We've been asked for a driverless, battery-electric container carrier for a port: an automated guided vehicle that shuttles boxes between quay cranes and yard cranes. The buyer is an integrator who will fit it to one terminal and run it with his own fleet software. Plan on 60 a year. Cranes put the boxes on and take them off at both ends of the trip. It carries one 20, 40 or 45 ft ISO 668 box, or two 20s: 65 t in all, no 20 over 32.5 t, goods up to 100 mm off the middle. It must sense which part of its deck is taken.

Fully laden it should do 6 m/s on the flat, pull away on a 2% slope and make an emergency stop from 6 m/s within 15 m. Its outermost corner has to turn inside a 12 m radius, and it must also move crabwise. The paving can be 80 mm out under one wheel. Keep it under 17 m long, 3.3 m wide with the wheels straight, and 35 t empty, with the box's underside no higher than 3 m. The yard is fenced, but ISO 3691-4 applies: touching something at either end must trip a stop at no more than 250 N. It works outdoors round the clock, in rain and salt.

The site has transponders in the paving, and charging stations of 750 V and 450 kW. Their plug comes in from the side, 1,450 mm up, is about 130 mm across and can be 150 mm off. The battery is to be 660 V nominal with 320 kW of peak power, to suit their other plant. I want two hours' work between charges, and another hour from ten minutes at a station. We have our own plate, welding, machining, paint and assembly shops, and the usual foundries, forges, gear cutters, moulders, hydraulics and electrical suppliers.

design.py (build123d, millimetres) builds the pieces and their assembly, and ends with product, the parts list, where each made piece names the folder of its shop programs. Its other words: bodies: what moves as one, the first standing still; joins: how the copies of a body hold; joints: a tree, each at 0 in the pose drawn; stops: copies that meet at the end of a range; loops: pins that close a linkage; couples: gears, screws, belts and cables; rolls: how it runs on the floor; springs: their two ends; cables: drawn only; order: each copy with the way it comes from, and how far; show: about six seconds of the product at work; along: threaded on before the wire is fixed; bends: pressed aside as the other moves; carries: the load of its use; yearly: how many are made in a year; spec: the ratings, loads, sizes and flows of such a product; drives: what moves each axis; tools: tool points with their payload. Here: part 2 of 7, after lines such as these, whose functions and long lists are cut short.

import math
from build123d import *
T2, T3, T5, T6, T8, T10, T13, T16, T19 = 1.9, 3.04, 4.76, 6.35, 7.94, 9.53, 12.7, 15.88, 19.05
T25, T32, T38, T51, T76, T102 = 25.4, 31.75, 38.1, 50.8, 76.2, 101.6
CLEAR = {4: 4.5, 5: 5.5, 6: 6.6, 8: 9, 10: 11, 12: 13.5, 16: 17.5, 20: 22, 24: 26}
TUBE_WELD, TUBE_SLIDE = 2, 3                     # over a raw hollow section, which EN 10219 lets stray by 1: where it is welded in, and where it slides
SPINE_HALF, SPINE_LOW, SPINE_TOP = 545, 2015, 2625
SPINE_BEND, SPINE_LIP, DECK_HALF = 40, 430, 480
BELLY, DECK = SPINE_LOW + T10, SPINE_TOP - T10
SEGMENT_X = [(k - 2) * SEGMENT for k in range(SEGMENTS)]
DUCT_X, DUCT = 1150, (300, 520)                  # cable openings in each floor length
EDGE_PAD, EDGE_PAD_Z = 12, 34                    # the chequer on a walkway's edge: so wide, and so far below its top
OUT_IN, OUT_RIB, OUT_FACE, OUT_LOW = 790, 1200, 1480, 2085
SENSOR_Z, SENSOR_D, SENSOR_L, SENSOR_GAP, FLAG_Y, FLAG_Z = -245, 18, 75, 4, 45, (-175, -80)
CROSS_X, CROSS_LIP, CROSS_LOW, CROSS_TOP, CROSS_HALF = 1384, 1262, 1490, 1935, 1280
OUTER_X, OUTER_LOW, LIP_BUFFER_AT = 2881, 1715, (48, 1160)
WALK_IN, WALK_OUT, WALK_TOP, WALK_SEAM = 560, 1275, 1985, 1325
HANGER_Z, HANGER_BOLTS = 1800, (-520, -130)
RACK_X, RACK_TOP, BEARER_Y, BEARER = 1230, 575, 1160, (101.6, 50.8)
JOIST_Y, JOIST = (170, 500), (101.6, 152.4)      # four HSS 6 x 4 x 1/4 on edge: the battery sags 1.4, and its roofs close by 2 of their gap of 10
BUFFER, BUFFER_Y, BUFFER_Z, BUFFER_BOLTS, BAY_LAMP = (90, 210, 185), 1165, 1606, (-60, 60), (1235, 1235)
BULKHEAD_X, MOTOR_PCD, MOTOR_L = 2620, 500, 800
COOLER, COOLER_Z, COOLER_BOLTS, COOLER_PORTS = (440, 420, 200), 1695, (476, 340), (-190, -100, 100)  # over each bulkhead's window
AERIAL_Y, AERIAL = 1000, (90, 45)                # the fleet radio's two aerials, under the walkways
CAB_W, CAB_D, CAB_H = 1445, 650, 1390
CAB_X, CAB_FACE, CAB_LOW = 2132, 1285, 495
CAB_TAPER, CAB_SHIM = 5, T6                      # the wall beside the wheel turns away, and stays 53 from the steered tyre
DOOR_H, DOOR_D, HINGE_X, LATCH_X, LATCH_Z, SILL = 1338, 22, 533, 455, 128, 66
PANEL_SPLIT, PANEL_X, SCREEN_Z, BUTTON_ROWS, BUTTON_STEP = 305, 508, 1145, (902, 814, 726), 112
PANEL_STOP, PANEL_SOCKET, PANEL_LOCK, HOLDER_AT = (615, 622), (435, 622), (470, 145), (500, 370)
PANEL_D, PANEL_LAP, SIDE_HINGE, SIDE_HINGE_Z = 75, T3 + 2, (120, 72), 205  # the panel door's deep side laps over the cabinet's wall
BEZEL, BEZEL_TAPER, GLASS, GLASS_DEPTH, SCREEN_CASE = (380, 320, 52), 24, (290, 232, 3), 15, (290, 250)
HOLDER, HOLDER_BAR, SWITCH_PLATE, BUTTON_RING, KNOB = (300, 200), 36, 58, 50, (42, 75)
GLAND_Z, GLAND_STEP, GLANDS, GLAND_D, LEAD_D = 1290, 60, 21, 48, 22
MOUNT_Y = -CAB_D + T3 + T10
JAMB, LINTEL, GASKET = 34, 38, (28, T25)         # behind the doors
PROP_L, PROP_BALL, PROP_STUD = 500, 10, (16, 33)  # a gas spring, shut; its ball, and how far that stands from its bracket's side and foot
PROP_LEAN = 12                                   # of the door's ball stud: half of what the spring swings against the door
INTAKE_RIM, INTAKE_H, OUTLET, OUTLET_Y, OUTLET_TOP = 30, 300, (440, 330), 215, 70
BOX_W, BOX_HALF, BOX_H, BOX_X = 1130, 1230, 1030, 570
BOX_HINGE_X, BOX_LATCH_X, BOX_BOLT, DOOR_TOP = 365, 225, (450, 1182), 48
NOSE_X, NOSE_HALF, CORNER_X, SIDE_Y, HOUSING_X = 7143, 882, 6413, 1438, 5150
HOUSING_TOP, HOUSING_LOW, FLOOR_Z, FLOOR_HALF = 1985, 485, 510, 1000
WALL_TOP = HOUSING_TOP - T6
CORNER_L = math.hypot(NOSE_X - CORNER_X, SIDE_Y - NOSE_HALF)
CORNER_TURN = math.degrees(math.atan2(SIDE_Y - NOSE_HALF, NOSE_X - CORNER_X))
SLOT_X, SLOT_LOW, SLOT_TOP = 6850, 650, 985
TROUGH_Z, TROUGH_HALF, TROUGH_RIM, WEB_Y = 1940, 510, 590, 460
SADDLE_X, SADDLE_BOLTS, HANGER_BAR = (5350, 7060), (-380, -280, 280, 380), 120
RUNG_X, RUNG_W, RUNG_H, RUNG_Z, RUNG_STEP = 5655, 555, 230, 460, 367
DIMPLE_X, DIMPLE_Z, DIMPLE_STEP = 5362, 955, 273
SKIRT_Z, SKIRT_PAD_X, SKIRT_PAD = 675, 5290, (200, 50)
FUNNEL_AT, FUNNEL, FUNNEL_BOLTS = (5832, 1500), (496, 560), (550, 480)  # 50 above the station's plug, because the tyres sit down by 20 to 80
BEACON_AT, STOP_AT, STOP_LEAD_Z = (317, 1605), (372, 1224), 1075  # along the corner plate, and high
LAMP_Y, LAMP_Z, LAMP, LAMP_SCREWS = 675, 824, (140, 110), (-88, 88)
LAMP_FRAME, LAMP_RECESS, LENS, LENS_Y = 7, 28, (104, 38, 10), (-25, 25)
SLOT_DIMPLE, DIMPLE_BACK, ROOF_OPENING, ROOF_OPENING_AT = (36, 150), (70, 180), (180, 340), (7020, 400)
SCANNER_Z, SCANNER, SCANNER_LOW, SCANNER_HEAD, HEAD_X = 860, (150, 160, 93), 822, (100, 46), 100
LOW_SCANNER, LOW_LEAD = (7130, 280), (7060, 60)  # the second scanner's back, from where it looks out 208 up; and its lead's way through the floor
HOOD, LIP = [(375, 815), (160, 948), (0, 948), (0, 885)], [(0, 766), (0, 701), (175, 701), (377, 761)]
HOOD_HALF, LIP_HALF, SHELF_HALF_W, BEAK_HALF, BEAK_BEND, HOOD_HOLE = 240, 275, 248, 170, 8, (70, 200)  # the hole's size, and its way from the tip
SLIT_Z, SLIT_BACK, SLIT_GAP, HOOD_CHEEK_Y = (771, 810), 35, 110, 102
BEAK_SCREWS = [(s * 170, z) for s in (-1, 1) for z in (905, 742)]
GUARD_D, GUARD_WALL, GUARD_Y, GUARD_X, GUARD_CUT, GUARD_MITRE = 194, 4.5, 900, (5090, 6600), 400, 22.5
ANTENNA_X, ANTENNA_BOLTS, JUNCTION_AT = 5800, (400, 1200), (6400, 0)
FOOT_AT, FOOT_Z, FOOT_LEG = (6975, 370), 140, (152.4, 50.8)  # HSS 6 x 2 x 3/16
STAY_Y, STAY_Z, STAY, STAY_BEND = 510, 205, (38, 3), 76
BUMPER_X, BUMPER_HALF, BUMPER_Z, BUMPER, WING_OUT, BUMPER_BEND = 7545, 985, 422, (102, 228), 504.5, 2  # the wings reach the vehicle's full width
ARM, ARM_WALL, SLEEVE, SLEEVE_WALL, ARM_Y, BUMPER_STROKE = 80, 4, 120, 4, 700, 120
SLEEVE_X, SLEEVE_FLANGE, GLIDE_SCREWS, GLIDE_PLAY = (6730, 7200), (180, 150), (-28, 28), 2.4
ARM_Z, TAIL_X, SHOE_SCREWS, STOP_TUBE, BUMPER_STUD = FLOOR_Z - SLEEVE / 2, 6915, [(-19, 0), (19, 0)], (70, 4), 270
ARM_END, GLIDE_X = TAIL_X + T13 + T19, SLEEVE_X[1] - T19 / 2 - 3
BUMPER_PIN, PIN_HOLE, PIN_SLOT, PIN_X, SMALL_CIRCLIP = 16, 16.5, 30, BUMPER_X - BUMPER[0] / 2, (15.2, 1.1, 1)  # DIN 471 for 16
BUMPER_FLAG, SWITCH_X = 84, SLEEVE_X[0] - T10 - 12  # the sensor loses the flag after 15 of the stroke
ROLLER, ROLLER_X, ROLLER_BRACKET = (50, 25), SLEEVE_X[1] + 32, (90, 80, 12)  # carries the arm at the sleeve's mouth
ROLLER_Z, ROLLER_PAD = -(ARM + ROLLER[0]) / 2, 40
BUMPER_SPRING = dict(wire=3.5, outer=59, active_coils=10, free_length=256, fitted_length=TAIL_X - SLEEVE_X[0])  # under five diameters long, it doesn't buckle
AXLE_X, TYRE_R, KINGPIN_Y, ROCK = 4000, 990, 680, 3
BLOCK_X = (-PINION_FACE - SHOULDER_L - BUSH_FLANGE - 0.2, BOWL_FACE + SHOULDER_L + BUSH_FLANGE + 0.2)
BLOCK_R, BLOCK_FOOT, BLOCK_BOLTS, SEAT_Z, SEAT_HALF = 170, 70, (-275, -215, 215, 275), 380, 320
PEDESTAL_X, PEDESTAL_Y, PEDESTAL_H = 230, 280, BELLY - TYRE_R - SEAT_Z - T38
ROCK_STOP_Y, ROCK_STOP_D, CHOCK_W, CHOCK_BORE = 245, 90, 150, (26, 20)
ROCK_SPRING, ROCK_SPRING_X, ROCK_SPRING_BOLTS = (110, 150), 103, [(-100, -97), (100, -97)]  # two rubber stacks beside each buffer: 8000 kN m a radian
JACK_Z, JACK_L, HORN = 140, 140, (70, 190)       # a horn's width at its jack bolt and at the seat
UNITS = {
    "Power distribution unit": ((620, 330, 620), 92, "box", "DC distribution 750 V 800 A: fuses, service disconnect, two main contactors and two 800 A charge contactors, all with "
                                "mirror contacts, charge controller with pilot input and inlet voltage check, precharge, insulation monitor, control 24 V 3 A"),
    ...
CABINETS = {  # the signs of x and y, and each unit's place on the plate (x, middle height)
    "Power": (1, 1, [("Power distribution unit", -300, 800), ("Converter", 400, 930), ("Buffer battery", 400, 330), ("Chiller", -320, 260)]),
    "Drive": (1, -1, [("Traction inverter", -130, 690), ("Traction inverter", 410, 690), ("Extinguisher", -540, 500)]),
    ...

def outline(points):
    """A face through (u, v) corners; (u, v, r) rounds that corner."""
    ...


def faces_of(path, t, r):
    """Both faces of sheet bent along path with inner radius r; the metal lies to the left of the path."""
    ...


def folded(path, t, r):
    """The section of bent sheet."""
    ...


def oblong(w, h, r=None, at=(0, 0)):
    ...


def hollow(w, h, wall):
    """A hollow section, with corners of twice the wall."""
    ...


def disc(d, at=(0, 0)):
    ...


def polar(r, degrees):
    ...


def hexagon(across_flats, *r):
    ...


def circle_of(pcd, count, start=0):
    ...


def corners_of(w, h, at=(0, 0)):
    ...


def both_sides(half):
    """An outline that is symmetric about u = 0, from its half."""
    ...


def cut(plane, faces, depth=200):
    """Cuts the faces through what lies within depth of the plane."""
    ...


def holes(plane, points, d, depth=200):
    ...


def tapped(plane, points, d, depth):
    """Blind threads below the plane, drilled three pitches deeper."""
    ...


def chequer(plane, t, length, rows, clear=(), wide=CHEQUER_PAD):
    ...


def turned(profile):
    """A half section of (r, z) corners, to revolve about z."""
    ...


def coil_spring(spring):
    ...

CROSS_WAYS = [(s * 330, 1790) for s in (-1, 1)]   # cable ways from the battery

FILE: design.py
def make_outer_cross_member():
    with BuildPart() as p:
        extrude(Plane.XZ * folded([(0, OUT_LOW), (0, OUTER_LOW), (75, OUTER_LOW)], T8, 16), CROSS_HALF, both=True)
        cut(Plane.YZ, [outline(both_sides([(SPINE_LIP - 5, BELLY), (SPINE_LIP - 5, SPINE_LOW), (OUT_IN - 70, SPINE_LOW), (OUT_IN, OUT_LOW), (OUT_IN, SPINE_TOP)]))], 12)
        cut(Plane.YZ, [oblong(360, 110, 50, (y, 1880)) for y, _ in CROSS_WAYS], 12)
        holes(Plane.XY.offset(OUTER_LOW), [(LIP_BUFFER_AT[0], s * LIP_BUFFER_AT[1]) for s in (-1, 1)], 8, 12)
    return p.part


def make_lip_buffer():
    with BuildPart() as p:
        revolve(turned([(0, -35), (18, -35, 20), (35, -12, 10), (35, 0), (4, 0), (4, 10), (0, 10)]))
    return p.part


def make_outer_rib():
    low = OUTER_LOW + T8
    with BuildPart() as p:
        extrude(Plane.XZ * outline([(T8, low + 20), (T8 + 20, low), (75, low), (75, low + 60), (130, OUT_LOW), (T8, OUT_LOW)]), T10 / 2, both=True)
    return p.part


def walkway(length):
    wide, low = WALK_OUT - WALK_IN, CROSS_TOP - WALK_TOP
    with BuildPart() as p:
        extrude(Plane.YZ * folded([(wide / 2, low), (wide / 2, 0), (-wide / 2, 0), (-wide / 2, low)], T3, 5), length / 2, both=True)
        chequer(Plane.XY, T3, length, 10)
        for s in (-1, 1):
            chequer(Plane((0, s * wide / 2, -EDGE_PAD_Z), (1, 0, 0), (0, s, 0)), T3, length, 1, wide=EDGE_PAD)
    return p.part


def make_middle_walkway():
    return walkway(2 * WALK_SEAM)


def make_end_walkway():
    return walkway(OUTER_X - WALK_SEAM)


def make_cabinet_hanger():
    with BuildPart() as p:
        Box(T25, CAB_D - 2 * (PANEL_D + 10), T76)
        holes(Plane.YZ, [(y + CAB_D / 2, 0) for y in HANGER_BOLTS], 16)
    return p.part


def wheel_wall(y):
    """How far from a cabinet's middle its tapered wall lies, so far out from its face."""
    return CAB_W / 2 + (y + DOOR_D + T3) * math.tan(math.radians(CAB_TAPER))


def on_wheel_wall(side):
    """A place in a cabinet, on the outside of that wall, with y along it."""
    return Pos(side * wheel_wall(0), 0, 0) * Rot(0, 0, -side * CAB_TAPER)


def make_wedge_hanger():
    """Carries a cabinet's tapered wall; turned over for the other hand."""
    web, ends, shim = OUTER_X - CAB_X, (-25, 25 - CAB_D), CAB_SHIM / math.cos(math.radians(CAB_TAPER))
    with BuildPart() as p:
        extrude(outline([(web, y) for y in ends] + [(wheel_wall(y) + shim, y) for y in ends[::-1]]), T76 / 2, both=True)
        holes(Plane(on_wheel_wall(1) * Plane.YZ.location), [(y, 0) for y in HANGER_BOLTS], 16)
    return p.part


def make_cabinet_shim():
    """Chosen from 0 to 12 thick to fill the welded bay, once the cabinet is bolted on its other side."""
    low, high = HANGER_BOLTS
    with BuildPart() as p:
        extrude(Plane.YZ * oblong(high - low + 80, T76, 6, ((low + high) / 2, 0)), CAB_SHIM / 2, both=True)
        holes(Plane.YZ, [(y, 0) for y in HANGER_BOLTS], CLEAR[20])
    return p.part


def make_battery_hanger():
    high = CROSS_LOW - RACK_TOP + BEARER[1]
    with BuildPart() as p:
        extrude(Plane.YZ * oblong(2 * BEARER_Y + 40, high, at=(0, high / 2)), T6)
        cut(Plane.YZ, [oblong(620, high - 280, 80, (y, high / 2 + 20)) for y in (-740, 0, 740)])
    return p.part


def make_rack_stop():
    """Stands 1 off the cabinet's floor edge, and takes the battery's push when the vehicle brakes."""
    with BuildPart() as p:
        Box(CAB_X - CAB_W / 2 - 1 - CROSS_LIP - T6, T51, T51, align=(Align.MIN, Align.CENTER, Align.MIN))
    return p.part


def make_battery_rail():
    with BuildPart() as p:
        extrude(Plane.XZ * hollow(2 * (CROSS_LIP - RACK_X), BEARER[0], T5), BOX_HALF + 15, both=True)
    return p.part


def make_battery_bearer():
    """The battery's bolts clamp its upper wall; a socket reaches them through the lower one."""
    bolts = [(s * BOX_X + t * BOX_BOLT[0], BOX_BOLT[1] - BEARER_Y) for s in (-1, 1) for t in (-1, 1)]
    with BuildPart() as p:
        extrude(Plane.YZ * hollow(*BEARER, T5), 2 * RACK_X - CROSS_LIP, both=True)
        for s, d in ((1, CLEAR[10]), (-1, CLEAR[24])):
            holes(Plane.XY.offset(s * BEARER[1] / 2), bolts, d, 10)
    return p.part


def make_battery_joist():
    with BuildPart() as p:
        extrude(Plane.YZ * hollow(*JOIST, T6), 2 * RACK_X - CROSS_LIP, both=True)
    return p.part


def make_bay_buffer():
    with BuildPart() as p:
        Box(*BUFFER, align=(Align.MAX, Align.CENTER, Align.CENTER))
        fillet(p.edges(), 4)
        extrude([Plane.YZ * disc(16, (u, 0)) for u in BUFFER_BOLTS], -35, mode=Mode.SUBTRACT)
    return p.part


def make_bay_lamp_lug():
    with BuildPart() as p:
        extrude(oblong(140, T51, at=(40, 0)), -T25)
        holes(Plane.XY, [(0, 0)], 20)
    return p.part


def make_bay_lamp():
    with BuildPart() as p:
        revolve(turned([(0, 28), (10, 28), (10, 0), (16, 0), (16, -35), (32, -50), (32, -140), (15, -160), (0, -160)]))
    return p.part


def make_radio_aerial():
    """Hangs on its stem, with its socket toward -y."""
    d, high = AERIAL
    with BuildPart() as p:
        revolve(turned([(0, 28), (10, 28), (10, 0), (d / 2, 0), (d / 2, -high, 20), (0, -high)]))
        extrude(Plane.XZ * disc(14, (0, -12)), d / 2 + 15)
    return p.part


def make_drive_cooler():
    """Its foot is on z = 0, and +y is up; it blows through the bulkhead's window."""
    w, h, deep = COOLER
    with BuildPart() as p:
        extrude(oblong(COOLER_BOLTS[0] + 30, h, 10), 4)
        extrude(oblong(w, h, 12), deep)
        extrude([Plane.XZ * disc(24, (x, deep / 2)) for x in COOLER_PORTS], h / 2 + 25)
        for z in (0, deep):
            holes(Plane.XY.offset(z), [(0, 0)], h - 60, 25)
        holes(Plane.XY, corners_of(*COOLER_BOLTS), CLEAR[8], 5)
    return p.part


def make_motor_bulkhead():
    top = BELLY - TYRE_R
    with BuildPart() as p:
        extrude(Plane.YZ * outline(both_sides([(320, -320, 200), (320, top)])), T19)
        holes(Plane.YZ, [(0, 0)], 250.5)
        holes(Plane.YZ, circle_of(MOTOR_PCD, 4, 45), CLEAR[20])
        holes(Plane.YZ, [(-60, 290), (60, 290)], 16)
        cut(Plane.YZ, [oblong(380, 380, 90, (0, COOLER_Z - TYRE_R))])
        holes(Plane.YZ, corners_of(*COOLER_BOLTS, (0, COOLER_Z - TYRE_R)), 8)
    return p.part


def make_bulkhead_gusset():
    with BuildPart() as p:
        extrude(Plane.XZ * outline([(0, 0), (0, -800), (30, -800), (220, -30), (220, 0)]), T10 / 2, both=True)
    return p.part


def make_pedestal_cheek():
    with BuildPart() as p:
        extrude(Plane.XZ * oblong(2 * SEAT_HALF - 40, PEDESTAL_H, at=(0, PEDESTAL_H / 2)), T13 / 2, both=True)
        cut(Plane.XZ, [oblong(220, 260, 80, (0, PEDESTAL_H / 2))])
    return p.part


def make_pedestal_web():
    with BuildPart() as p:
        extrude(Plane.YZ * oblong(2 * PEDESTAL_Y - T13, PEDESTAL_H, at=(0, PEDESTAL_H / 2)), T13 / 2, both=True)
    return p.part


def make_pedestal_gusset():
    """In line with a web, it leads the axle's load out to the diaphragm's leg."""
    wide = SPINE_LIP - 5 - PEDESTAL_Y - T13 / 2
    with BuildPart() as p:
        extrude(Plane.YZ * outline([(0, 0), (25, 0), (wide, PEDESTAL_H - 40), (wide, PEDESTAL_H), (0, PEDESTAL_H)]), T13 / 2, both=True)
    return p.part


def make_thrust_horn():
    """About the axle's centre. Its jack bolt bears on a pillow block, and leads braking and traction into seat, web and spine."""
    top, web, seat = BELLY - TYRE_R, PEDESTAL_X + T13 / 2, SEAT_Z + T38
    tip, root, edge = (SEAT_HALF + w for w in (*HORN, 0.4))
    with BuildPart() as p:
        extrude(Plane.XZ * outline([(edge, JACK_Z - 35), (tip, JACK_Z - 35), (tip, JACK_Z + 35), (root, SEAT_Z - 100, 100), (root, seat, 100), (SEAT_HALF + 60, top),
                                    (web, top), (web, seat), (edge, seat)]), T51 / 2, both=True)
        holes(Plane.YZ.offset(SEAT_HALF), [(0, JACK_Z)], 24, HORN[0] + 1)
    return p.part


BLOCK_MIDDLES = (BLOCK_X[0] - T76 / 2, BLOCK_X[1] + T76 / 2)


def make_axle_seat():
    with BuildPart() as p:
        extrude(oblong(2 * SEAT_HALF, 2 * SEAT_HALF, 20), T38)
        holes(Plane.XY, [(x, y) for x in BLOCK_MIDDLES for y in BLOCK_BOLTS], 20)
        holes(Plane.XY, [(x, s * (ROCK_STOP_Y + y)) for x, y in [(0, 0), *ROCK_SPRING_BOLTS] for s in (-1, 1)], 16)
    return p.part


def make_housing_saddle():
    high = BELLY - TROUGH_Z
    with BuildPart() as p:
        extrude(Plane.YZ * outline(both_sides([(TROUGH_HALF - 15, 0), (TROUGH_HALF - 15, high - T10), (SPINE_LIP - 5, high - T10), (SPINE_LIP - 5, high)])), T51 / 2, both=True)
        tapped(-Plane.XY, [(0, y) for y in SADDLE_BOLTS], 20, 40)
    return p.part


# ---- End housings, about their nose's middle at ground level

def at_nose(points):
    return [(p[0] - NOSE_X, *p[1:]) for p in points]


def corner_y(x, inside=0.0):
    """How far out the corner plate's face, or a line that far inside it, lies at x."""
    return NOSE_HALF + (NOSE_X - x) * math.tan(math.radians(CORNER_TURN)) - inside / math.cos(math.radians(CORNER_TURN))


def side_plate(foot, through):
    """The face at y = 0, the metal toward -y."""
    with BuildPart() as p:
        extrude(Plane.XZ * outline(at_nose([(HOUSING_X, WALL_TOP), (HOUSING_X, SKIRT_Z, 20), (5420, SKIRT_Z, 20), *foot, (CORNER_X, HOUSING_LOW), (CORNER_X, WALL_TOP)])), T16)
        cut(Plane.XZ, [oblong(78, 160, 38, (DIMPLE_X - NOSE_X, DIMPLE_Z + k * DIMPLE_STEP)) for k in range(3)] + through)
    return p.part


def make_ladder_plate():
    steps = [RUNG_Z + k * RUNG_STEP for k in range(4)]
    rungs = [outline(at_nose([(RUNG_X, z, 10), (RUNG_X + RUNG_W, z, 10), (RUNG_X + RUNG_W, z + RUNG_H, 90), (RUNG_X, z + RUNG_H, 90)])) for z in steps]
    return side_plate([(5575, 358, 50), (6255, 358, 50)], rungs)


def make_socket_plate():
    at = at_nose([FUNNEL_AT])[0]
    return side_plate([(5535, HOUSING_LOW, 50)], [oblong(*FUNNEL, 30, at), *(disc(10, q) for q in corners_of(*FUNNEL_BOLTS, at))])


def make_edge_angle():
    """Stiffens the side plate's free edge and backs its three dimples."""
    with BuildPart() as p:
        extrude(folded([(280, 0), (0, 0), (0, -70)], T5, 8), (WALL_TOP - 700) / 2, both=True)
    return p.part


def make_skirt_pad():
    with BuildPart() as p:
        extrude(oblong(*SKIRT_PAD, 5), -T19)
    return p.part


def make_corner_plate():
    start, slot = T6 * math.tan(math.radians(CORNER_TURN)), (SLOT_X - CORNER_X) / math.cos(math.radians(CORNER_TURN))
    with BuildPart() as p:
        extrude(Plane.XZ * outline([(start, HOUSING_LOW), (CORNER_L, FLOOR_Z), (CORNER_L, SLOT_LOW), (slot, SLOT_LOW), (slot, SLOT_TOP), (CORNER_L, SLOT_TOP),
                                    (CORNER_L, WALL_TOP), (start, WALL_TOP)]), T6 / 2, both=True)
        holes(Plane.XZ, [BEACON_AT, (STOP_AT[0], STOP_LEAD_Z)], LEAD_D)
        holes(Plane.XZ, [(u + s * 35, v) for u, v in (BEACON_AT, STOP_AT) for s in (-1, 1)], CLEAR[6])
    return p.part


def make_nose_plate():
    notch = TROUGH_Z - T6
    with BuildPart() as p:
        extrude(Plane.YZ * outline(both_sides([(NOSE_HALF - 6, SLOT_TOP), (NOSE_HALF - 6, WALL_TOP), (TROUGH_RIM + 4, WALL_TOP), (TROUGH_HALF + 4, notch)])), -T6)
    return p.part


def make_chin_plate():
    with BuildPart() as p:
        extrude(Plane.YZ * oblong(2 * NOSE_HALF - 12, SLOT_LOW - FLOOR_Z, at=(0, (SLOT_LOW + FLOOR_Z) / 2)), -T6)
    return p.part


def slot_plate(openings):
    with BuildPart() as p:
        extrude(outline(at_nose([(x, s * corner_y(x, T6)) for x, s in ((SLOT_X - T6, -1), (NOSE_X - T6, -1), (NOSE_X - T6, 1), (SLOT_X - T6, 1))])), T6)
        for at in at_nose(openings):
            cut(Plane.XY, [oblong(*ROOF_OPENING, ROOF_OPENING[0] / 2, at)])
    return p.part


def make_slot_plate():
    """The sill of the scanner slot."""
    return slot_plate([])


def make_slot_roof():
    x, y = ROOF_OPENING_AT
    return slot_plate([(x, k * y) for k in (-1, 0, 1)])


def make_dimple_back():
    with BuildPart() as p:
        extrude(Plane.YZ * oblong(*DIMPLE_BACK, 6), -T3)
    return p.part


def make_slot_wall():
    with BuildPart() as p:
        extrude(Plane.YZ * oblong(2 * corner_y(SLOT_X, T6), SLOT_TOP - SLOT_LOW, at=(0, (SLOT_TOP + SLOT_LOW) / 2)), -T6)
        cut(Plane.YZ, [oblong(*LAMP, 6, (s * LAMP_Y, LAMP_Z)) for s in (-1, 1)])
        cut(Plane.YZ, [oblong(*SLOT_DIMPLE, 17, (s * WEB_Y, LAMP_Z)) for s in (-1, 1)])
        holes(Plane.YZ, [(s * LAMP_Y + u, LAMP_Z) for s in (-1, 1) for u in LAMP_SCREWS], 6)
        holes(Plane.YZ, BEAK_SCREWS, CLEAR[6])
        holes(Plane.YZ, [(s * 55, SCANNER_Z) for s in (-1, 1)], CLEAR[8])
        holes(Plane.YZ, [(0, SCANNER_Z)], 36)
    return p.part


def make_housing_top():
    with BuildPart() as p:
        extrude(outline(at_nose([(HOUSING_X, TROUGH_RIM), (NOSE_X + 3, TROUGH_RIM), (NOSE_X + 3, NOSE_HALF + 2), (CORNER_X + 1, SIDE_Y + 3), (HOUSING_X, SIDE_Y + 3)])), T6 / 2, both=True)
    return p.part


def make_housing_trough():
    rim = TROUGH_RIM - 2.5
    with BuildPart() as p:
        extrude(Plane.YZ * folded([(rim, HOUSING_TOP - 2), (TROUGH_HALF, TROUGH_Z), (-TROUGH_HALF, TROUGH_Z), (-rim, HOUSING_TOP - 2)], T6, 10), HOUSING_X - NOSE_X)
        holes(Plane.XY.offset(TROUGH_Z), [(x - NOSE_X, y) for x in SADDLE_X for y in SADDLE_BOLTS], CLEAR[20])
        cut(Plane.XY.offset(TROUGH_Z), [oblong(*DUCT, 50, (SEGMENT_X[-1] - NOSE_X, 0))])
    return p.part


def make_hanger_bar():
    """From web to web under the trough, it takes the housing's weight to the bolts: 100 MPa at 2 g."""
    with BuildPart() as p:
        extrude(oblong(HANGER_BAR, 2 * WEB_Y - T5), -T19)
        holes(Plane.XY, [(0, y) for y in SADDLE_BOLTS], CLEAR[20])
    return p.part

def make_housing_web():
    low, top = FLOOR_Z + T6, TROUGH_Z - T6
    with BuildPart() as p:
        extrude(Plane.XZ * outline(at_nose([(HOUSING_X, low), (SLOT_X - T6, low), (SLOT_X - T6, SLOT_TOP + 60), (NOSE_X - T6, SLOT_TOP + 60), (NOSE_X - T6, top), (HOUSING_X, top)])), T5 / 2, both=True)
        cut(Plane.XZ, [oblong(420, 420, 100, (6550 - NOSE_X, 900))])  # cable way
        cut(Plane.XZ, [oblong(20, DIMPLE_BACK[1] + 20, at=(SLOT_X - T6 - NOSE_X, LAMP_Z))])
    return p.part


def make_housing_floor():
    knee = NOSE_X - (FLOOR_HALF - corner_y(NOSE_X, T6)) / math.tan(math.radians(CORNER_TURN))
    with BuildPart() as p:
        extrude(outline(at_nose([(HOUSING_X, 0), (NOSE_X - T6, 0), (NOSE_X - T6, corner_y(NOSE_X - T6, T6)), (knee, FLOOR_HALF), (HOUSING_X, FLOOR_HALF)])), T6 / 2, both=True)
        holes(Plane.XY, at_nose([(ANTENNA_X + s * ANTENNA_BOLTS[0] / 2, ANTENNA_BOLTS[1] / 2) for s in (-1, 1)]), CLEAR[10])
        holes(Plane.XY, at_nose([(ANTENNA_X, 200)]), 40)
        holes(Plane.XY, at_nose([(SWITCH_X, ARM_Y)]), SENSOR_D)
        holes(Plane.XY, at_nose([LOW_LEAD]), LEAD_D)
        holes(Plane.XY, at_nose([(JUNCTION_AT[0], 215)]), 6)
    return p.part


GUARD_SIDE, GUARD_CORNER, GUARD_FRONT = GUARD_X[1] - GUARD_X[0] - GUARD_CUT, GUARD_CUT * math.sqrt(2), 2 * (GUARD_Y - GUARD_CUT)


def guard_tube(length, mitred_ends):
    """A length of the guard round the antenna; its corners are mitred."""
    with BuildPart() as p:
        with BuildSketch(Plane.YZ):
            Circle(GUARD_D / 2)
            Circle(GUARD_D / 2 - GUARD_WALL, mode=Mode.SUBTRACT)
        extrude(amount=length / 2 + GUARD_D, both=True)
        for s in (1, -1):
            turn = GUARD_MITRE * (s > 0 or mitred_ends == 2)
            split(bisect_by=Plane((s * length / 2, 0, 0), z_dir=(*polar(s, s * turn), 0)), keep=Keep.BOTTOM)
    return p.part


def make_guard_side():
    return guard_tube(GUARD_SIDE, 1)


def make_guard_corner():
    return guard_tube(GUARD_CORNER, 2)


def make_guard_front():
    return guard_tube(GUARD_FRONT, 2)


def make_guard_cap():
    with BuildPart() as p:
        extrude(Plane.YZ * disc(GUARD_D - 4), -T5)
        holes(Plane.YZ, [(0, -70)], 10)  # drain
    return p.part


def make_foot_leg():
    with BuildPart() as p:
        extrude(hollow(*FOOT_LEG, T5), FLOOR_Z - FOOT_Z - T10)
    return p.part


def make_foot_plate():
    with BuildPart() as p:
        extrude(oblong(FOOT_LEG[0] + 40, FOOT_LEG[1] + 50, 10), T10)
        holes(Plane.XY, [(0, 0)], 12)  # drain
    return p.part


STAY_RUN = (FLOOR_Z - STAY_Z, STAY_Y - FOOT_AT[1] - FOOT_LEG[1] / 2)


def make_foot_stay():
    """Down from the floor, then along -y to the leg."""
    (d, wall), (drop, reach) = STAY, STAY_RUN
    with BuildPart() as p:
        with BuildLine() as path:
            FilletPolyline((0, 0, 0), (0, 0, -drop), (0, -reach, -drop), radius=STAY_BEND)
        with BuildSketch():
            Circle(d / 2)
            Circle(d / 2 - wall, mode=Mode.SUBTRACT)
        sweep(path=path.line)
    return p.part


def slope_of(tip, knee):
    """The outer face of a sloping leg, with x from its tip toward its bend."""
    way = Vector(knee[0] - tip[0], 0, knee[1] - tip[1]).normalized()
    return Plane((tip[0], 0, tip[1]), way, way.cross(Vector(0, 1, 0)))


def beak_sheet(path, half, tip, knee):
    """Its sloping leg narrows toward the tip, and its flange is tapped for two screws."""
    run, flange = math.dist(tip, knee) - 12, sorted(z for x, z in path if x == 0)
    with BuildPart() as p:
        extrude(Plane.XZ * folded(path, T5, BEAK_BEND), half, both=True)
        cut(slope_of(tip, knee), [outline([(-1, s * BEAK_HALF), (0, s * BEAK_HALF), (run, s * half), (run, s * (half + 5)), (-1, s * (half + 5))]) for s in (-1, 1)], 10)
        holes(Plane.YZ, [(y, z) for y, z in BEAK_SCREWS if flange[0] < z < flange[1]], 6, 10)
    return p.part


def make_scanner_hood():
    """The scanner's display is read through its hole; its flange is notched to pass over the scanner."""
    with BuildPart() as p:
        add(beak_sheet(HOOD, HOOD_HALF, *HOOD[:2]))
        holes(slope_of(*HOOD[:2]), [(HOOD_HOLE[1], 0)], HOOD_HOLE[0], 10)
        cut(Plane.YZ, [oblong(SCANNER[1] + 10, SCANNER[2] + 6, 4, (0, SCANNER_LOW + SCANNER[2] / 2))], 10)
    return p.part


def make_scanner_lip():
    return beak_sheet(LIP, LIP_HALF, LIP[-1], LIP[-2])


def make_hood_cheek():
    """Two of them close both wedges beside the scanner, and tie hood, shelves and lip together."""
    hood, lip = ([q[:2] for q in faces_of(path, T5, BEAK_BEND)[1]] for path in (HOOD, LIP))
    short_of = lambda tip, knee, x: (x, tip[1] + (knee[1] - tip[1]) * (x - tip[0]) / (knee[0] - tip[0]))
    upper, lower, low, r = short_of(*hood[:2], 350), short_of(lip[3], lip[2], 335), SLIT_Z[0] - T5, BEAK_BEND + 2
    with BuildPart() as p:
        extrude(Plane.XZ * outline([(*lip[1], r), (*lip[2], r), lower, (lower[0], low), (SLIT_BACK, low), (SLIT_BACK, SLIT_Z[1]), (upper[0], SLIT_Z[1]), upper,
                                    (*hood[1], r), (*hood[2], r)]), T5 / 2, both=True)
    return p.part


def make_scanner_shelf():
    """One above the slit and one below. The notch takes the scanner's head in the upper one, and drains the lower."""
    tip, r = HOOD[0][0] - 3, SCANNER_HEAD[0] / 2 + 3
    with BuildPart() as p:
        extrude(outline([(SLIT_BACK, -SHELF_HALF_W), (tip, -BEAK_HALF, 3), (tip, BEAK_HALF, 3), (SLIT_BACK, SHELF_HALF_W)]), -T5)
        cut(Plane.XY, [outline([(0, -r), (HEAD_X + r, -r, r - 1), (HEAD_X + r, r, r - 1), (0, r)])])
    return p.part


def make_slit_wall():
    """Closes the slit's back on each side of the scanner's head."""
    with BuildPart() as p:
        extrude(Plane.YZ * oblong(SHELF_HALF_W - 3 - SLIT_GAP / 2, SLIT_Z[1] - T5 - SLIT_Z[0]), T5)
    return p.part


def make_laser_scanner():
    """Hangs head down, so that it looks out through the slit."""
    (long, wide, high), (d, drop), low = SCANNER, SCANNER_HEAD, SCANNER_LOW - SCANNER_Z
    with BuildPart() as p:
        extrude(Pos(0, 0, low) * oblong(long, wide, 12, (long / 2, 0)), high)
        revolve(Pos(HEAD_X, 0) * turned([(0, low), (d / 2, low), (d / 2 - 6, low - drop), (0, low - drop)]), Axis((HEAD_X, 0, 0), (0, 0, 1)))
        extrude(Plane.YZ * disc(24), -T6)
        extrude([Plane.YZ * disc(8, (s * 55, 0)) for s in (-1, 1)], 16, mode=Mode.SUBTRACT)
    return p.part


def make_scanner_hanger():
    """Hangs from the floor and carries the low scanner; it ends above the scanner's view."""
    high = FLOOR_Z - LOW_SCANNER[1] + 45
    with BuildPart() as p:
        extrude(Plane.YZ * oblong(SCANNER[1] + 40, high, at=(0, high / 2 - 45)), -T13)
        holes(Plane.YZ, [(s * 55, 0) for s in (-1, 1)], CLEAR[8])
        holes(Plane.YZ, [(0, 0)], 36)
    return p.part


def make_end_lamp():
    """A dark frame, flush with the wall, with a well for each of its two lenses; the flange lies behind the wall, on z = 0."""
    wide, high = (size - 2 for size in LAMP)
    with BuildPart() as p:
        extrude(oblong(200, 140, 10), -4)
        extrude(Pos(0, 0, T6) * oblong(wide, high, 6), -60 - T6)
        extrude(Pos(0, 0, T6) * oblong(wide - 2 * LAMP_FRAME, high - 2 * LAMP_FRAME, 3), -LAMP_RECESS, mode=Mode.SUBTRACT)
        extrude(Pos(0, 0, T6 - LAMP_RECESS) * oblong(wide - LAMP_FRAME, LAMP_FRAME), LENS[2] + 4)
        holes(Plane.XY, [(u, 0) for u in LAMP_SCREWS], CLEAR[6])
    return p.part


def make_end_lamp_lens():
    with BuildPart() as p:
        extrude(oblong(*LENS[:2], 5), LENS[2])
        fillet(p.edges().group_by(Axis.Z)[-1], 3)
    return p.part


def make_beacon():
    """Its lens has a reflector across the middle, an arc of five diodes above and below that, and a screw in a notch at each side."""
    with BuildPart() as p:
        revolve(turned([(0, -T6), (10, -T6), (10, 0), (86, 0), (86, 32), (78, 32), (76, 66), (64, 78), (0, 78)]))
        extrude([Pos(0, 0, 78) * face for face in (oblong(104, 50, 8), *(disc(11, polar(54, a + k * 20)) for a in (50, 230) for k in range(5)))], 2)
        extrude([Pos(0, 0, 50) * oblong(30, 18, 8, (s * 73, 0)) for s in (-1, 1)], 30, mode=Mode.SUBTRACT)
        extrude([Pos(0, 0, 50) * disc(10, (s * 67, 0)) for s in (-1, 1)], 4)
        extrude([disc(6, (s * 35, 0)) for s in (-1, 1)], 14, mode=Mode.SUBTRACT)
    return p.part


def make_stop_box():
    with BuildPart() as p:
        extrude(oblong(112, 122, 8), 58)
        extrude(oblong(108, 112, 8), 115)
        extrude(Plane.XZ.offset(60) * disc(34, (0, 45)), 25)
        extrude([disc(6, (s * 35, 0)) for s in (-1, 1)], 14, mode=Mode.SUBTRACT)
        extrude(Pos(0, 0, 115) * disc(22), -30, mode=Mode.SUBTRACT)
    return p.part


def make_stop_button():
    with BuildPart() as p:
        revolve(turned([(0, -25), (11, -25), (11, 0), (24, 0), (24, 30), (38, 34), (38, 50), (30, 59), (0, 62)]))
    return p.part


def make_panel_stop_button():
    with BuildPart() as p:
        revolve(turned([(0, -25), (11, -25), (11, 0), (22, 0), (22, 10), (36, 12), (36, 24), (28, 32), (0, 35)]))
    return p.part


def make_charging_socket():
    """The flange lies inside the side plate, on z = 0; the funnel leads the station's plug in, which pushes the two leaves of the shutter aside."""
    w, h = FUNNEL
    with BuildPart() as p:
        extrude(oblong(w + 90, h + 40, 20), -6)
        loft([Pos(0, 0, -6) * oblong(w + 6, h + 6), Pos(0, 0, -260) * oblong(156, 156)])
        extrude(Pos(0, 0, -260) * disc(150), -220)
        loft([oblong(w, h), Pos(0, 0, -255) * oblong(140, 140)], mode=Mode.SUBTRACT)
        extrude(Pos(0, 0, -255) * disc(110), -50, mode=Mode.SUBTRACT)
        extrude(Pos(0, 0, -305) * oblong(2, 108), -3, mode=Mode.SUBTRACT)
        holes(Plane.XY, corners_of(*FUNNEL_BOLTS), CLEAR[10], 10)
    return p.part


def make_transponder_antenna():
    with BuildPart() as p:
        extrude(oblong(500, 1400, 40), -110)
        extrude(disc(30, (0, 200)), 20)
        extrude([disc(10, q) for q in corners_of(*ANTENNA_BOLTS)], -22, mode=Mode.SUBTRACT)
    return p.part


def make_junction_box():
    with BuildPart() as p:
        extrude(oblong(60, 470, 10), 4)
        extrude(oblong(160, 380, 12), 110)
        holes(Plane.XY, [(0, -215), (0, 215)], CLEAR[6])
    return p.part


# ---- Bumpers: a light beam is pinned to two arms that slide each by itself, so that a touch at one end can't jam it

WING_L, MITRE, BEAM_EDGE = WING_OUT * math.sqrt(2), math.tan(math.radians(22.5)), T2 + BUMPER_BEND
BUMPER_INSIDE = [size - 2 * T2 for size in BUMPER]


def bumper_channel():
    deep, high = BUMPER
    return Plane.XZ * folded([(-deep / 2, -high / 2), (deep / 2, -high / 2), (deep / 2, high / 2), (-deep / 2, high / 2)], T2, BUMPER_BEND)


def flange_cut(y, slope, way):
    """What comes off a channel's end that is cut back from y at its face; the web and its bends stay square."""
    front, edge = BUMPER[0] / 2, y + slope * BEAM_EDGE
    return outline([(front + 1, edge), (front - BEAM_EDGE, edge), (-front, y + slope * BUMPER[0]), (-front, y + 200 * way), (front + 1, y + 200 * way)])


def pin_slot(at):
    """Lets the pins move apart when the beam stands askew."""
    return oblong(PIN_HOLE, PIN_SLOT, PIN_HOLE / 2, at)


def make_bumper_beam():
    with BuildPart() as p:
        extrude(bumper_channel(), BUMPER_HALF, both=True)
        cut(Plane.XY, [flange_cut(s * BUMPER_HALF, -s * MITRE, s) for s in (-1, 1)])
        cut(Plane.XY, [disc(PIN_HOLE, (0, -ARM_Y)), pin_slot((0, ARM_Y))])
    return p.part


def make_bumper_wing():
    """Swept back by 45 degrees; its outer face runs from y = 0 to WING_L."""
    with BuildPart() as p:
        extrude(bumper_channel(), -WING_L - BUMPER[0])
        cut(Plane.XY, [flange_cut(0, MITRE, -1), flange_cut(WING_L, 1, 1)])
    return p.part


def make_bumper_back():
    with BuildPart() as p:
        extrude(Plane.YZ * oblong(2 * (BUMPER_HALF - BUMPER[0] * MITRE), BUMPER_INSIDE[1]), T2)
        cut(Plane.YZ, [oblong(ARM + 36, ARM + 4, 4, (s * ARM_Y, ARM_Z - BUMPER_Z)) for s in (-1, 1)])
    return p.part


def make_wing_back():
    start, end = BUMPER[0] * MITRE, WING_L + BUMPER[0] - T2
    with BuildPart() as p:
        extrude(Plane.YZ * oblong(end - start, BUMPER_INSIDE[1], at=((start + end) / 2, 0)), T2)
    return p.part


def make_bumper_cap():
    with BuildPart() as p:
        extrude(Plane.XZ * oblong(BUMPER[0] * math.sqrt(2) - 13, BUMPER_INSIDE[1]), T2 / 2, both=True)
    return p.part


def make_bumper_lug():
    """One above and one below each arm, tacked with the arm itself and a shim between them; the upper one carries the beam."""
    with BuildPart() as p:
        extrude(oblong(BUMPER_INSIDE[0], ARM + 70), T5)
        cut(Plane.XY, [pin_slot((0, 0))])
    return p.part


PIN_GROOVES = (-0.5 - SMALL_CIRCLIP[1], BUMPER[1])
BUMPER_STEM = [(0, -5), (7.5, -5), (BUMPER_PIN / 2, -4.5), (BUMPER_PIN / 2, BUMPER[1] + 4), (7.5, BUMPER[1] + 4.5), (0, BUMPER[1] + 4.5)]


def make_bumper_pin():
    with BuildPart() as p:
        revolve(turned(BUMPER_STEM))
        for z in PIN_GROOVES:
            extrude(Pos(0, 0, z) * (disc(BUMPER_PIN + 2) - disc(SMALL_CIRCLIP[0])), SMALL_CIRCLIP[1], mode=Mode.SUBTRACT)
    return p.part


def make_bumper_arm():
    with BuildPart() as p:
        extrude(Plane.YZ * hollow(ARM, ARM, ARM_WALL), PIN_X + 28 - ARM_END)
        holes(Plane.XY, [(PIN_X - ARM_END, 0)], PIN_HOLE)
    return p.part


def make_arm_plug():
    with BuildPart() as p:
        extrude(Plane.YZ * oblong(ARM - 6, ARM - 6, 8), -T19)
        holes(Plane.YZ, [(0, 0)], 16)
        holes(Plane.YZ, SHOE_SCREWS, 6)
    return p.part


def make_tail_shoe():
    """The arm's tail slides on it inside the sleeve."""
    side = SLEEVE - 2 * SLEEVE_WALL - GLIDE_PLAY
    with BuildPart() as p:
        extrude(Plane.YZ * oblong(side, side, 8), T13)
        holes(Plane.YZ, [(0, 0)], CLEAR[16])
        holes(Plane.YZ, SHOE_SCREWS, CLEAR[6])
    return p.part


def make_bumper_sleeve():
    with BuildPart() as p:
        extrude(Plane.YZ * hollow(SLEEVE, SLEEVE, SLEEVE_WALL), SLEEVE_X[1] - SLEEVE_X[0])
        holes(Plane.XY.offset(SLEEVE / 2), [(GLIDE_X - SLEEVE_X[0], y) for y in GLIDE_SCREWS], 8, 10)
    return p.part


def make_sleeve_flange():
    """A saddle round the sleeve, hanging from the floor at z = 0."""
    (wide, high), half = SLEEVE_FLANGE, (SLEEVE + TUBE_WELD) / 2
    with BuildPart() as p:
        extrude(Plane.YZ * outline(both_sides([(half, -SLEEVE, 2 * SLEEVE_WALL), (half, 0), (wide / 2, 0), (wide / 2, -high, 12)])), -T13)
    return p.part


def make_sleeve_gusset():
    with BuildPart() as p:
        extrude(Plane.XZ * outline([(0, 0), (-220, 0), (-220, -15), (-40, -130), (0, -130)]), T10 / 2, both=True)
    return p.part


def make_arm_glide():
    """Guides the arm sideways. Its height is trimmed to the sleeve's mouth, and the tips of two screws keep it there."""
    inside = SLEEVE - 2 * SLEEVE_WALL
    with BuildPart() as p:
        extrude(Plane.YZ * oblong(inside - TUBE_WELD, inside - 0.4, 8), T19 / 2, both=True)
        cut(Plane.YZ, [oblong(ARM + GLIDE_PLAY, ARM + GLIDE_PLAY, 2 * ARM_WALL)])
        holes(Plane.XY.offset(inside / 2), [(0, y) for y in GLIDE_SCREWS], 8.2, 20)
    return p.part


def make_roller_pad():
    """Under the sleeve's mouth, it gives the bracket's screws their thread."""
    with BuildPart() as p:
        extrude(oblong(ROLLER_PAD, ROLLER_BRACKET[1], 4, (-ROLLER_PAD / 2, 0)), -T10)
        holes(Plane.XY, [(GLIDE_X - SLEEVE_X[1], y) for y in GLIDE_SCREWS], 8)
    return p.part


def make_roller_bracket():
    """About the roller's axle."""
    (long, wide, thick), top = ROLLER_BRACKET, -SLEEVE / 2 - T10 - ROLLER_Z
    with BuildPart() as p:
        extrude(Pos(0, 0, top) * oblong(long, wide, 8, (18 - long / 2, 0)), -thick)
        extrude(Plane.XZ * disc(24), wide / 4, both=True)
        cut(Plane.XY, [oblong(ROLLER[0] + 6, ROLLER[1] + 0.4)])
        extrude(Plane.XZ * disc(8), wide / 4, both=True)
        holes(Plane.XY, [(GLIDE_X - ROLLER_X, y) for y in GLIDE_SCREWS], CLEAR[8])
    return p.part


def make_arm_roller():
    return ring_shape(8.1, *ROLLER)


def make_sleeve_cap():
    """The stud rises by 2 as the arm tips onto its shoe, and has 5 of room."""
    with BuildPart() as p:
        extrude(Plane.YZ * oblong(SLEEVE - 2, SLEEVE - 2, 8), -T10)
        holes(Plane.YZ, [(0, 0)], 26)
    return p.part


def make_stop_tube():
    """Round the spring; the tail shoe meets it at the end of the stroke."""
    d, wall = STOP_TUBE
    return ring_shape(d - 2 * wall, d, BUMPER_SPRING["fitted_length"] - BUMPER_STROKE)


def make_bumper_flag():
    """Stops the arm against the sleeve's cap. The sensor sees it only while the arm is out, so a broken lead stops the vehicle too."""
    return ring_shape(16, BUMPER_FLAG, T19)


def make_bumper_stud():
    with BuildPart() as p:
        extrude(disc(16), -BUMPER_STUD)
    return p.part


def nylon_nut(d, across, steel, high):
    with BuildPart() as p:
        extrude(hexagon(across), steel)
        extrude(disc(round(0.9 * across)), high)
        holes(Plane.XY, [(0, 0)], d)
    return p.part


def make_bumper_spring():
    return coil_spring(BUMPER_SPRING)


# ---- Cabinets, about the middle of their face's lower edge, +y outward

HINGE_Z = DOOR_H + 2
HINGE_SCREWS = [(-30, 20), (30, 20)]
SIDE_HINGE_AT = Plane((CAB_W / 2, -PANEL_D - 2, SIDE_HINGE_Z), (0, 0, 1), (1, 0, 0))
GLAND_X = [(k - GLANDS // 2) * GLAND_STEP for k in range(GLANDS)]


def wheel_side(kind):
    """Toward which of its own x a cabinet has its wheel."""
    e, s, _ = CABINETS[kind]
    return e * s


def intakes(kind):
    """The size and middle of each cooler's window in the back. Its gaskets close its air off from the cabinet's inside."""
    return [((UNITS[name][0][0] - 2 * INTAKE_RIM, INTAKE_H), (x, z)) for name, x, z in CABINETS[kind][2] if UNITS[name][2] == "fan"]


def outlets(kind):
    """The middle of each cooler's opening in the floor."""
    return [(x, MOUNT_Y + OUTLET_Y) for _, (x, _) in intakes(kind)]


def cabinet_shell(kind):
    side, front, bolts = wheel_side(kind), -DOOR_D - 0.3, [(y, HANGER_Z - CAB_LOW) for y in HANGER_BOLTS]
    path = [(-side * CAB_W / 2, -DOOR_D), (-side * CAB_W / 2, -CAB_D), (side * wheel_wall(-CAB_D), -CAB_D), (side * wheel_wall(front), front)]
    with BuildPart() as p:
        extrude(Pos(0, 0, T3) * folded(path[::side], T3, 5), CAB_H - T3 - T5)
        for wall in (Pos(-side * CAB_W / 2, 0, 0), on_wheel_wall(side)):
            holes(Plane(wall * Plane.YZ.location), bolts, CLEAR[16], 10)
        holes(Plane.XZ.offset(CAB_D), [(x, GLAND_Z) for x in GLAND_X], GLAND_D, 10)
        for size, at in intakes(kind):
            cut(Plane.XZ.offset(CAB_D), [oblong(*size, 10, at)], 10)
        if kind == "Control":
            holes(SIDE_HINGE_AT, HINGE_SCREWS, 5, 10)
    return p.part


def make_cabinet_shell():
    """Of the drive cabinet, which is closed all round."""
    return cabinet_shell("Drive")


def make_control_cabinet_shell():
    return cabinet_shell("Control")


def make_power_cabinet_shell():
    return cabinet_shell("Power")


def make_hydraulic_cabinet_shell():
    return cabinet_shell("Hydraulic")


def grommet(hole, wall):
    r = hole / 2
    with BuildPart() as p:
        revolve(turned([(r - 4, -wall - 3), (r - 0.5, -wall - 3), (r + 0.8, -wall), (r, -wall), (r, 0), (r + 4, 0), (r + 4, 3), (r - 4, 3)]))
    return p.part


def door_opening(half, top):
    return oblong(2 * (half - JAMB), top - LINTEL - SILL, 15, (0, (top - LINTEL + SILL) / 2))


def make_cabinet_frame():
    """The gaskets press on its face, and the latches catch behind its sill."""
    half, top = CAB_W / 2 - T3, CAB_H - T5
    with BuildPart() as p:
        extrude(Plane.XZ.offset(DOOR_D) * oblong(2 * half, top - T3, at=(0, (top + T3) / 2)), T3)
        cut(Plane.XZ, [door_opening(half, DOOR_H)])
    return p.part


def make_mullion():
    with BuildPart() as p:
        extrude(Plane.XZ.offset(DOOR_D) * oblong(2 * JAMB + 10, DOOR_H - LINTEL - SILL, at=(0, (DOOR_H - LINTEL + SILL) / 2)), T3)
    return p.part


DOORS = {  # left edge, right edge, top of what its gasket meets
    "Cabinet door": (-CAB_W / 2, CAB_W / 2, DOOR_H), "Control door": (-CAB_W / 2, PANEL_SPLIT - 3, DOOR_H),
    "Panel door": (PANEL_SPLIT + 3, CAB_W / 2, DOOR_H), "Battery door": (-BOX_W / 2, BOX_W / 2, BOX_H - 10),
}


def gasket(door):
    """The shut door squeezes it by a quarter, to 19."""
    (left, right, top), (wide, deep), low = DOORS[door], GASKET, 28
    w, h, at = right - left - 16, top - 8 - low, ((left + right) / 2, (top - 8 + low) / 2)
    with BuildPart() as p:
        extrude(Plane.XZ.offset(T3) * oblong(w, h, wide + 10, at), deep)
        cut(Plane.XZ, [oblong(w - 2 * wide, h - 2 * wide, 10, at)])
    return p.part


def door_prop(hand):
    """A gas spring, hanging from its upper ball, with its rod turned so that the lower socket faces the door.
    Run out to 885, it holds the door at 70 to 98 degrees, and its tube drops into lock."""
    mouth = Solid.revolve(turned([(0, 0), (PROP_BALL / 2 - 0.35, 0), (PROP_BALL / 2 - 0.35, 2.5), (7, 10), (0, 10)]), 360, Axis.Z)
    sockets = [Plane.YZ, Plane((0, 0, -PROP_L), z_dir=(0, hand, 0))]
    with BuildPart() as p:
        revolve(turned([(0, 9), (9, 9), (9, -35), (12, -40), (12, 45 - PROP_L), (5, 40 - PROP_L), (5, 20 - PROP_L), (9, 16 - PROP_L), (9, -9 - PROP_L), (0, -9 - PROP_L)]))
        with Locations(*(socket.origin for socket in sockets)):
            Sphere(PROP_BALL / 2 + 0.05, mode=Mode.SUBTRACT)
        add([socket * mouth for socket in sockets], mode=Mode.SUBTRACT)
    return p.part


def make_prop_bracket():
    """About its ball, with its foot toward +y."""
    side, foot = PROP_STUD
    with BuildPart() as p:
        Sphere(PROP_BALL / 2)
        extrude(Plane.YZ * disc(6), side)
        extrude(Plane.YZ.offset(side) * outline([(foot, -15), (foot, 15), (-12, 15, 10), (-12, -15, 10)]), 4)
    return p.part


def make_door_bracket():
    """About its ball, with its foot toward +y."""
    side, foot = PROP_STUD
    stud = Plane((0, 0, 0), (1, 0, 0), (0, *polar(1, PROP_LEAN)))
    with BuildPart() as p:
        Sphere(PROP_BALL / 2)
        extrude(stud * disc(6), side)
        extrude(stud.offset(side) * disc(14), foot - side - 2)
        extrude(Plane.XZ.offset(-foot) * oblong(30, 60, 5, (0, 7)), 5)
    return p.part


def prop_balls(door):
    """For each prop of a door: its side, its ball on the frame's jamb and its ball on the door."""
    (left, right, _), (side, foot) = DOORS[door], PROP_STUD
    high, found = {"Panel door": 940, "Battery door": 622}.get(door, 1080), []  # under the screen; between two tiers of modules
    for s, edge in ((1, right), (-1, left))[:1 + (door != "Panel door")]:
        upper = Vector(edge - s * (T3 + JAMB + side - 2), -DOOR_D - T3 - foot, high)
        found.append((s, upper, upper + Vector(-10 * s, DOOR_D, -math.sqrt(PROP_L ** 2 - DOOR_D ** 2 - 10 ** 2))))
    return found


def make_earth_stud():
    with BuildPart() as p:
        extrude(oblong(30, 60, 4), 3)
        extrude(hexagon(13), 13)
        extrude(disc(8), 18)
    return p.part


def cabinet_floor(side, openings=()):
    with BuildPart() as p:
        extrude(outline([(-side * CAB_W / 2, -DOOR_D), (-side * CAB_W / 2, -CAB_D), (side * wheel_wall(-CAB_D), -CAB_D), (side * wheel_wall(-DOOR_D), -DOOR_D)]), T3 / 2, both=True)
        for at in openings:
            cut(Plane.XY, [oblong(*OUTLET, 10, at)])
    return p.part


def make_cabinet_floor():
    """Turned over for the other hand."""
    return cabinet_floor(1)


def make_power_cabinet_floor():
    return cabinet_floor(wheel_side("Power"), outlets("Power"))


def make_hydraulic_cabinet_floor():
    return cabinet_floor(wheel_side("Hydraulic"), outlets("Hydraulic"))


def make_air_duct():
    """Two of them lead a cooler's warm air from its underside to the floor's opening."""
    x, y = (size / 2 + 8 for size in OUTLET)
    with BuildPart() as p:
        extrude(folded([(-x, -y), (x, -y), (x, y - T3)], T3, 5), OUTLET_TOP - T3)
    return p.part


def make_cabinet_roof():
    with BuildPart() as p:
        extrude(Plane.YZ * folded([(0, HINGE_Z + 2), (0, CAB_H), (-CAB_D, CAB_H)], T5, 8), CAB_W / 2, both=True)
        holes(Plane.XZ, [(k * HINGE_X + u, HINGE_Z + v) for k in (-1, 0, 1) for u, v in HINGE_SCREWS], 5, 10)
    return p.part


def latch_openings(xs):
    return [oblong(90, 115, 6, (x, LATCH_Z)) for x in xs]


def cabinet_door(name, openings, depth=DOOR_D, lap=0):
    """depth and lap: of its right side."""
    left, right, _ = DOORS[name]
    with BuildPart() as p:
        extrude(folded([(right + lap, -depth), (right + lap, 0), (left, 0), (left, -DOOR_D)], T3, 4), DOOR_H)
        cut(Plane.XZ, openings, 10)
    return p.part


def make_cabinet_door():
    return cabinet_door("Cabinet door", latch_openings((-LATCH_X, LATCH_X)))


def make_control_door():
    return cabinet_door("Control door", latch_openings((-LATCH_X,)))


BUTTONS = [(PANEL_X + k * BUTTON_STEP, z) for z in BUTTON_ROWS for k in (1, 0, -1)]
PLATED = [BUTTONS[k] for k in (4, 6, 8)]           # on square plates; the others have a bright ring
SCREEN_SCREWS, SOCKET_SCREWS, SOCKET_CASE = corners_of(240, 280), [(-55, 0), (55, 0)], (90, 100)
PANEL_SCREWS = [(x + u, z + v) for (x, z), points in (((PANEL_X, SCREEN_Z), SCREEN_SCREWS), (PANEL_SOCKET, SOCKET_SCREWS)) for u, v in points]


def make_panel_door():
    """Buttons take the 22.5 holes of IEC 60947-5-1."""
    return cabinet_door("Panel door", [oblong(*SCREEN_CASE, 20, (PANEL_X, SCREEN_Z)), oblong(*SOCKET_CASE, 8, PANEL_SOCKET),
                                       *(disc(22.5, q) for q in (*BUTTONS, PANEL_STOP, PANEL_LOCK)), *(disc(CLEAR[5], q) for q in PANEL_SCREWS)], PANEL_D, PANEL_LAP)


def make_panel_frame():
    """The U-shaped holder for the service card, open at the top."""
    x, z = (size / 2 for size in HOLDER)
    with BuildPart() as p:
        extrude(Plane.XZ * outline(both_sides([(x, -z, 4), (x, z, 4), (x - HOLDER_BAR, z, 4), (x - HOLDER_BAR, HOLDER_BAR - z, 7)])), -T13)
    return p.part


def make_switch_plate():
    with BuildPart() as p:
        extrude(oblong(SWITCH_PLATE, SWITCH_PLATE, 3), T3)
        holes(Plane.XY, [(0, 0)], 22.5)
    return p.part


def make_button_ring():
    return ring_shape(22.5, BUTTON_RING, T3)


def make_legend_strip():
    with BuildPart() as p:
        extrude(oblong(3 * BUTTON_STEP - 10, 26, 2), T3)
    return p.part


def make_operator_screen():
    """Its bezel tapers to a rounded rim, and slopes in again to the glass."""
    wide, high, deep = BEZEL
    with BuildPart() as p:
        extrude(oblong(wide, high, 48), deep, taper=BEZEL_TAPER)
        fillet(p.edges().group_by(Axis.Z)[-1], 7)
        extrude(Pos(0, 0, deep - GLASS_DEPTH) * oblong(*GLASS[:2], 12), GLASS_DEPTH + 1, taper=-BEZEL_TAPER, mode=Mode.SUBTRACT)
        extrude(oblong(*(size - 0.4 for size in SCREEN_CASE), 20), -60)
        extrude([disc(5, q) for q in SCREEN_SCREWS], 10, mode=Mode.SUBTRACT)
    return p.part


def make_screen_glass():
    with BuildPart() as p:
        extrude(oblong(GLASS[0] - 1, GLASS[1] - 1, 12), GLASS[2])
    return p.part


BUTTON_STEM = [(0, -45 - T3), (11, -45 - T3), (11, 0)]


def make_push_button():
    with BuildPart() as p:
        revolve(turned([*BUTTON_STEM, (21, 0), (21, 12), (15, 21, 8), (0, 24)]))
    return p.part


def make_green_knob():
    d, long = KNOB
    with BuildPart() as p:
        revolve(turned([*BUTTON_STEM, (16, 0), (16, 14), (d / 2, 18), (d / 2, long, 9), (0, long)]))
    return p.part


def make_key_switch():
    """With its key in."""
    with BuildPart() as p:
        revolve(turned([*BUTTON_STEM, (16, 0), (16, 10), (13, 13), (0, 13)]))
        extrude(Plane.YZ * oblong(34, 30, 8, (-3, 24)), 4, both=True)
    return p.part


def make_ring_nut():
    with BuildPart() as p:
        extrude(hexagon(27), -6)
        holes(Plane.XY, [(0, 0)], 22)
    return p.part

def make_service_socket():
    with BuildPart() as p:
        extrude(oblong(134, 134, 14), 26)
        extrude(oblong(*(size - 0.4 for size in SOCKET_CASE), 8), -40)
        extrude(Pos(0, 0, 26) * oblong(104, 104, 8), -4, mode=Mode.SUBTRACT)
        extrude([disc(5, q) for q in SOCKET_SCREWS], 10, mode=Mode.SUBTRACT)
    return p.part


KEEPER_Y, HANDLE_SHAFT = -DOOR_D - T3 - 0.3, 42


def make_lock_cam():
    """Its tongue lies behind the sill."""
    with BuildPart() as p:
        extrude(disc(34), -14)
        extrude(oblong(26, PANEL_LOCK[1] - SILL + 10, 6, (0, (SILL - 10 - PANEL_LOCK[1]) / 2)), -5)
        holes(Plane.XY, [(0, 0)], 22)
    return p.part


def make_door_handle():
    with BuildPart() as p:
        extrude(disc(22), -HANDLE_SHAFT)
        extrude(oblong(110, 70, 8), 8)
        extrude(disc(28), 45)
        extrude(Pos(0, 0, 35) * oblong(150, 26, 10), 16)
    return p.part


def make_hinge():
    with BuildPart() as p:
        extrude(oblong(100, 64, 4), 3)
        with Locations((-34, 0, 8), (0, 0, 8), (34, 0, 8)):
            Cylinder(7, 32, rotation=(0, 90, 0))
        holes(Plane.XY, HINGE_SCREWS, CLEAR[5])
    return p.part


def make_side_hinge():
    """Upright on the cabinet's wall, and cranked to the panel door's side, which it holds to the gasket. Its loose pin is drawn by the knob before the door is lifted."""
    (long, wide), axis = SIDE_HINGE, PANEL_LAP + 8
    with BuildPart() as p:
        extrude(oblong(long, wide / 2, 4, (0, wide / 4)), 3)
        extrude(oblong(long - 8, 3, at=(0, 1.5)), axis)
        extrude(Pos(0, 0, PANEL_LAP) * oblong(long, wide / 2, 4, (0, -wide / 4)), 3)
        with Locations(*((k * long / 5, 0, axis) for k in range(-2, 3))):
            Cylinder(7, long / 5 - 1.5, rotation=(0, 90, 0))
        with Locations((4, 0, axis)):
            Cylinder(3, long + 8, rotation=(0, 90, 0))
        with Locations((long / 2 + 8, 0, axis)):
            Cylinder(6, 8, rotation=(0, 90, 0))
        holes(Plane.XY, HINGE_SCREWS, CLEAR[5])
    return p.part


def latch_groove():
    return Face(oblong(114, 140, 8).outer_wire(), [oblong(98, 124, 4).outer_wire()])


def make_latch_gasket():
    with BuildPart() as p:
        extrude(latch_groove(), 4)
    return p.part
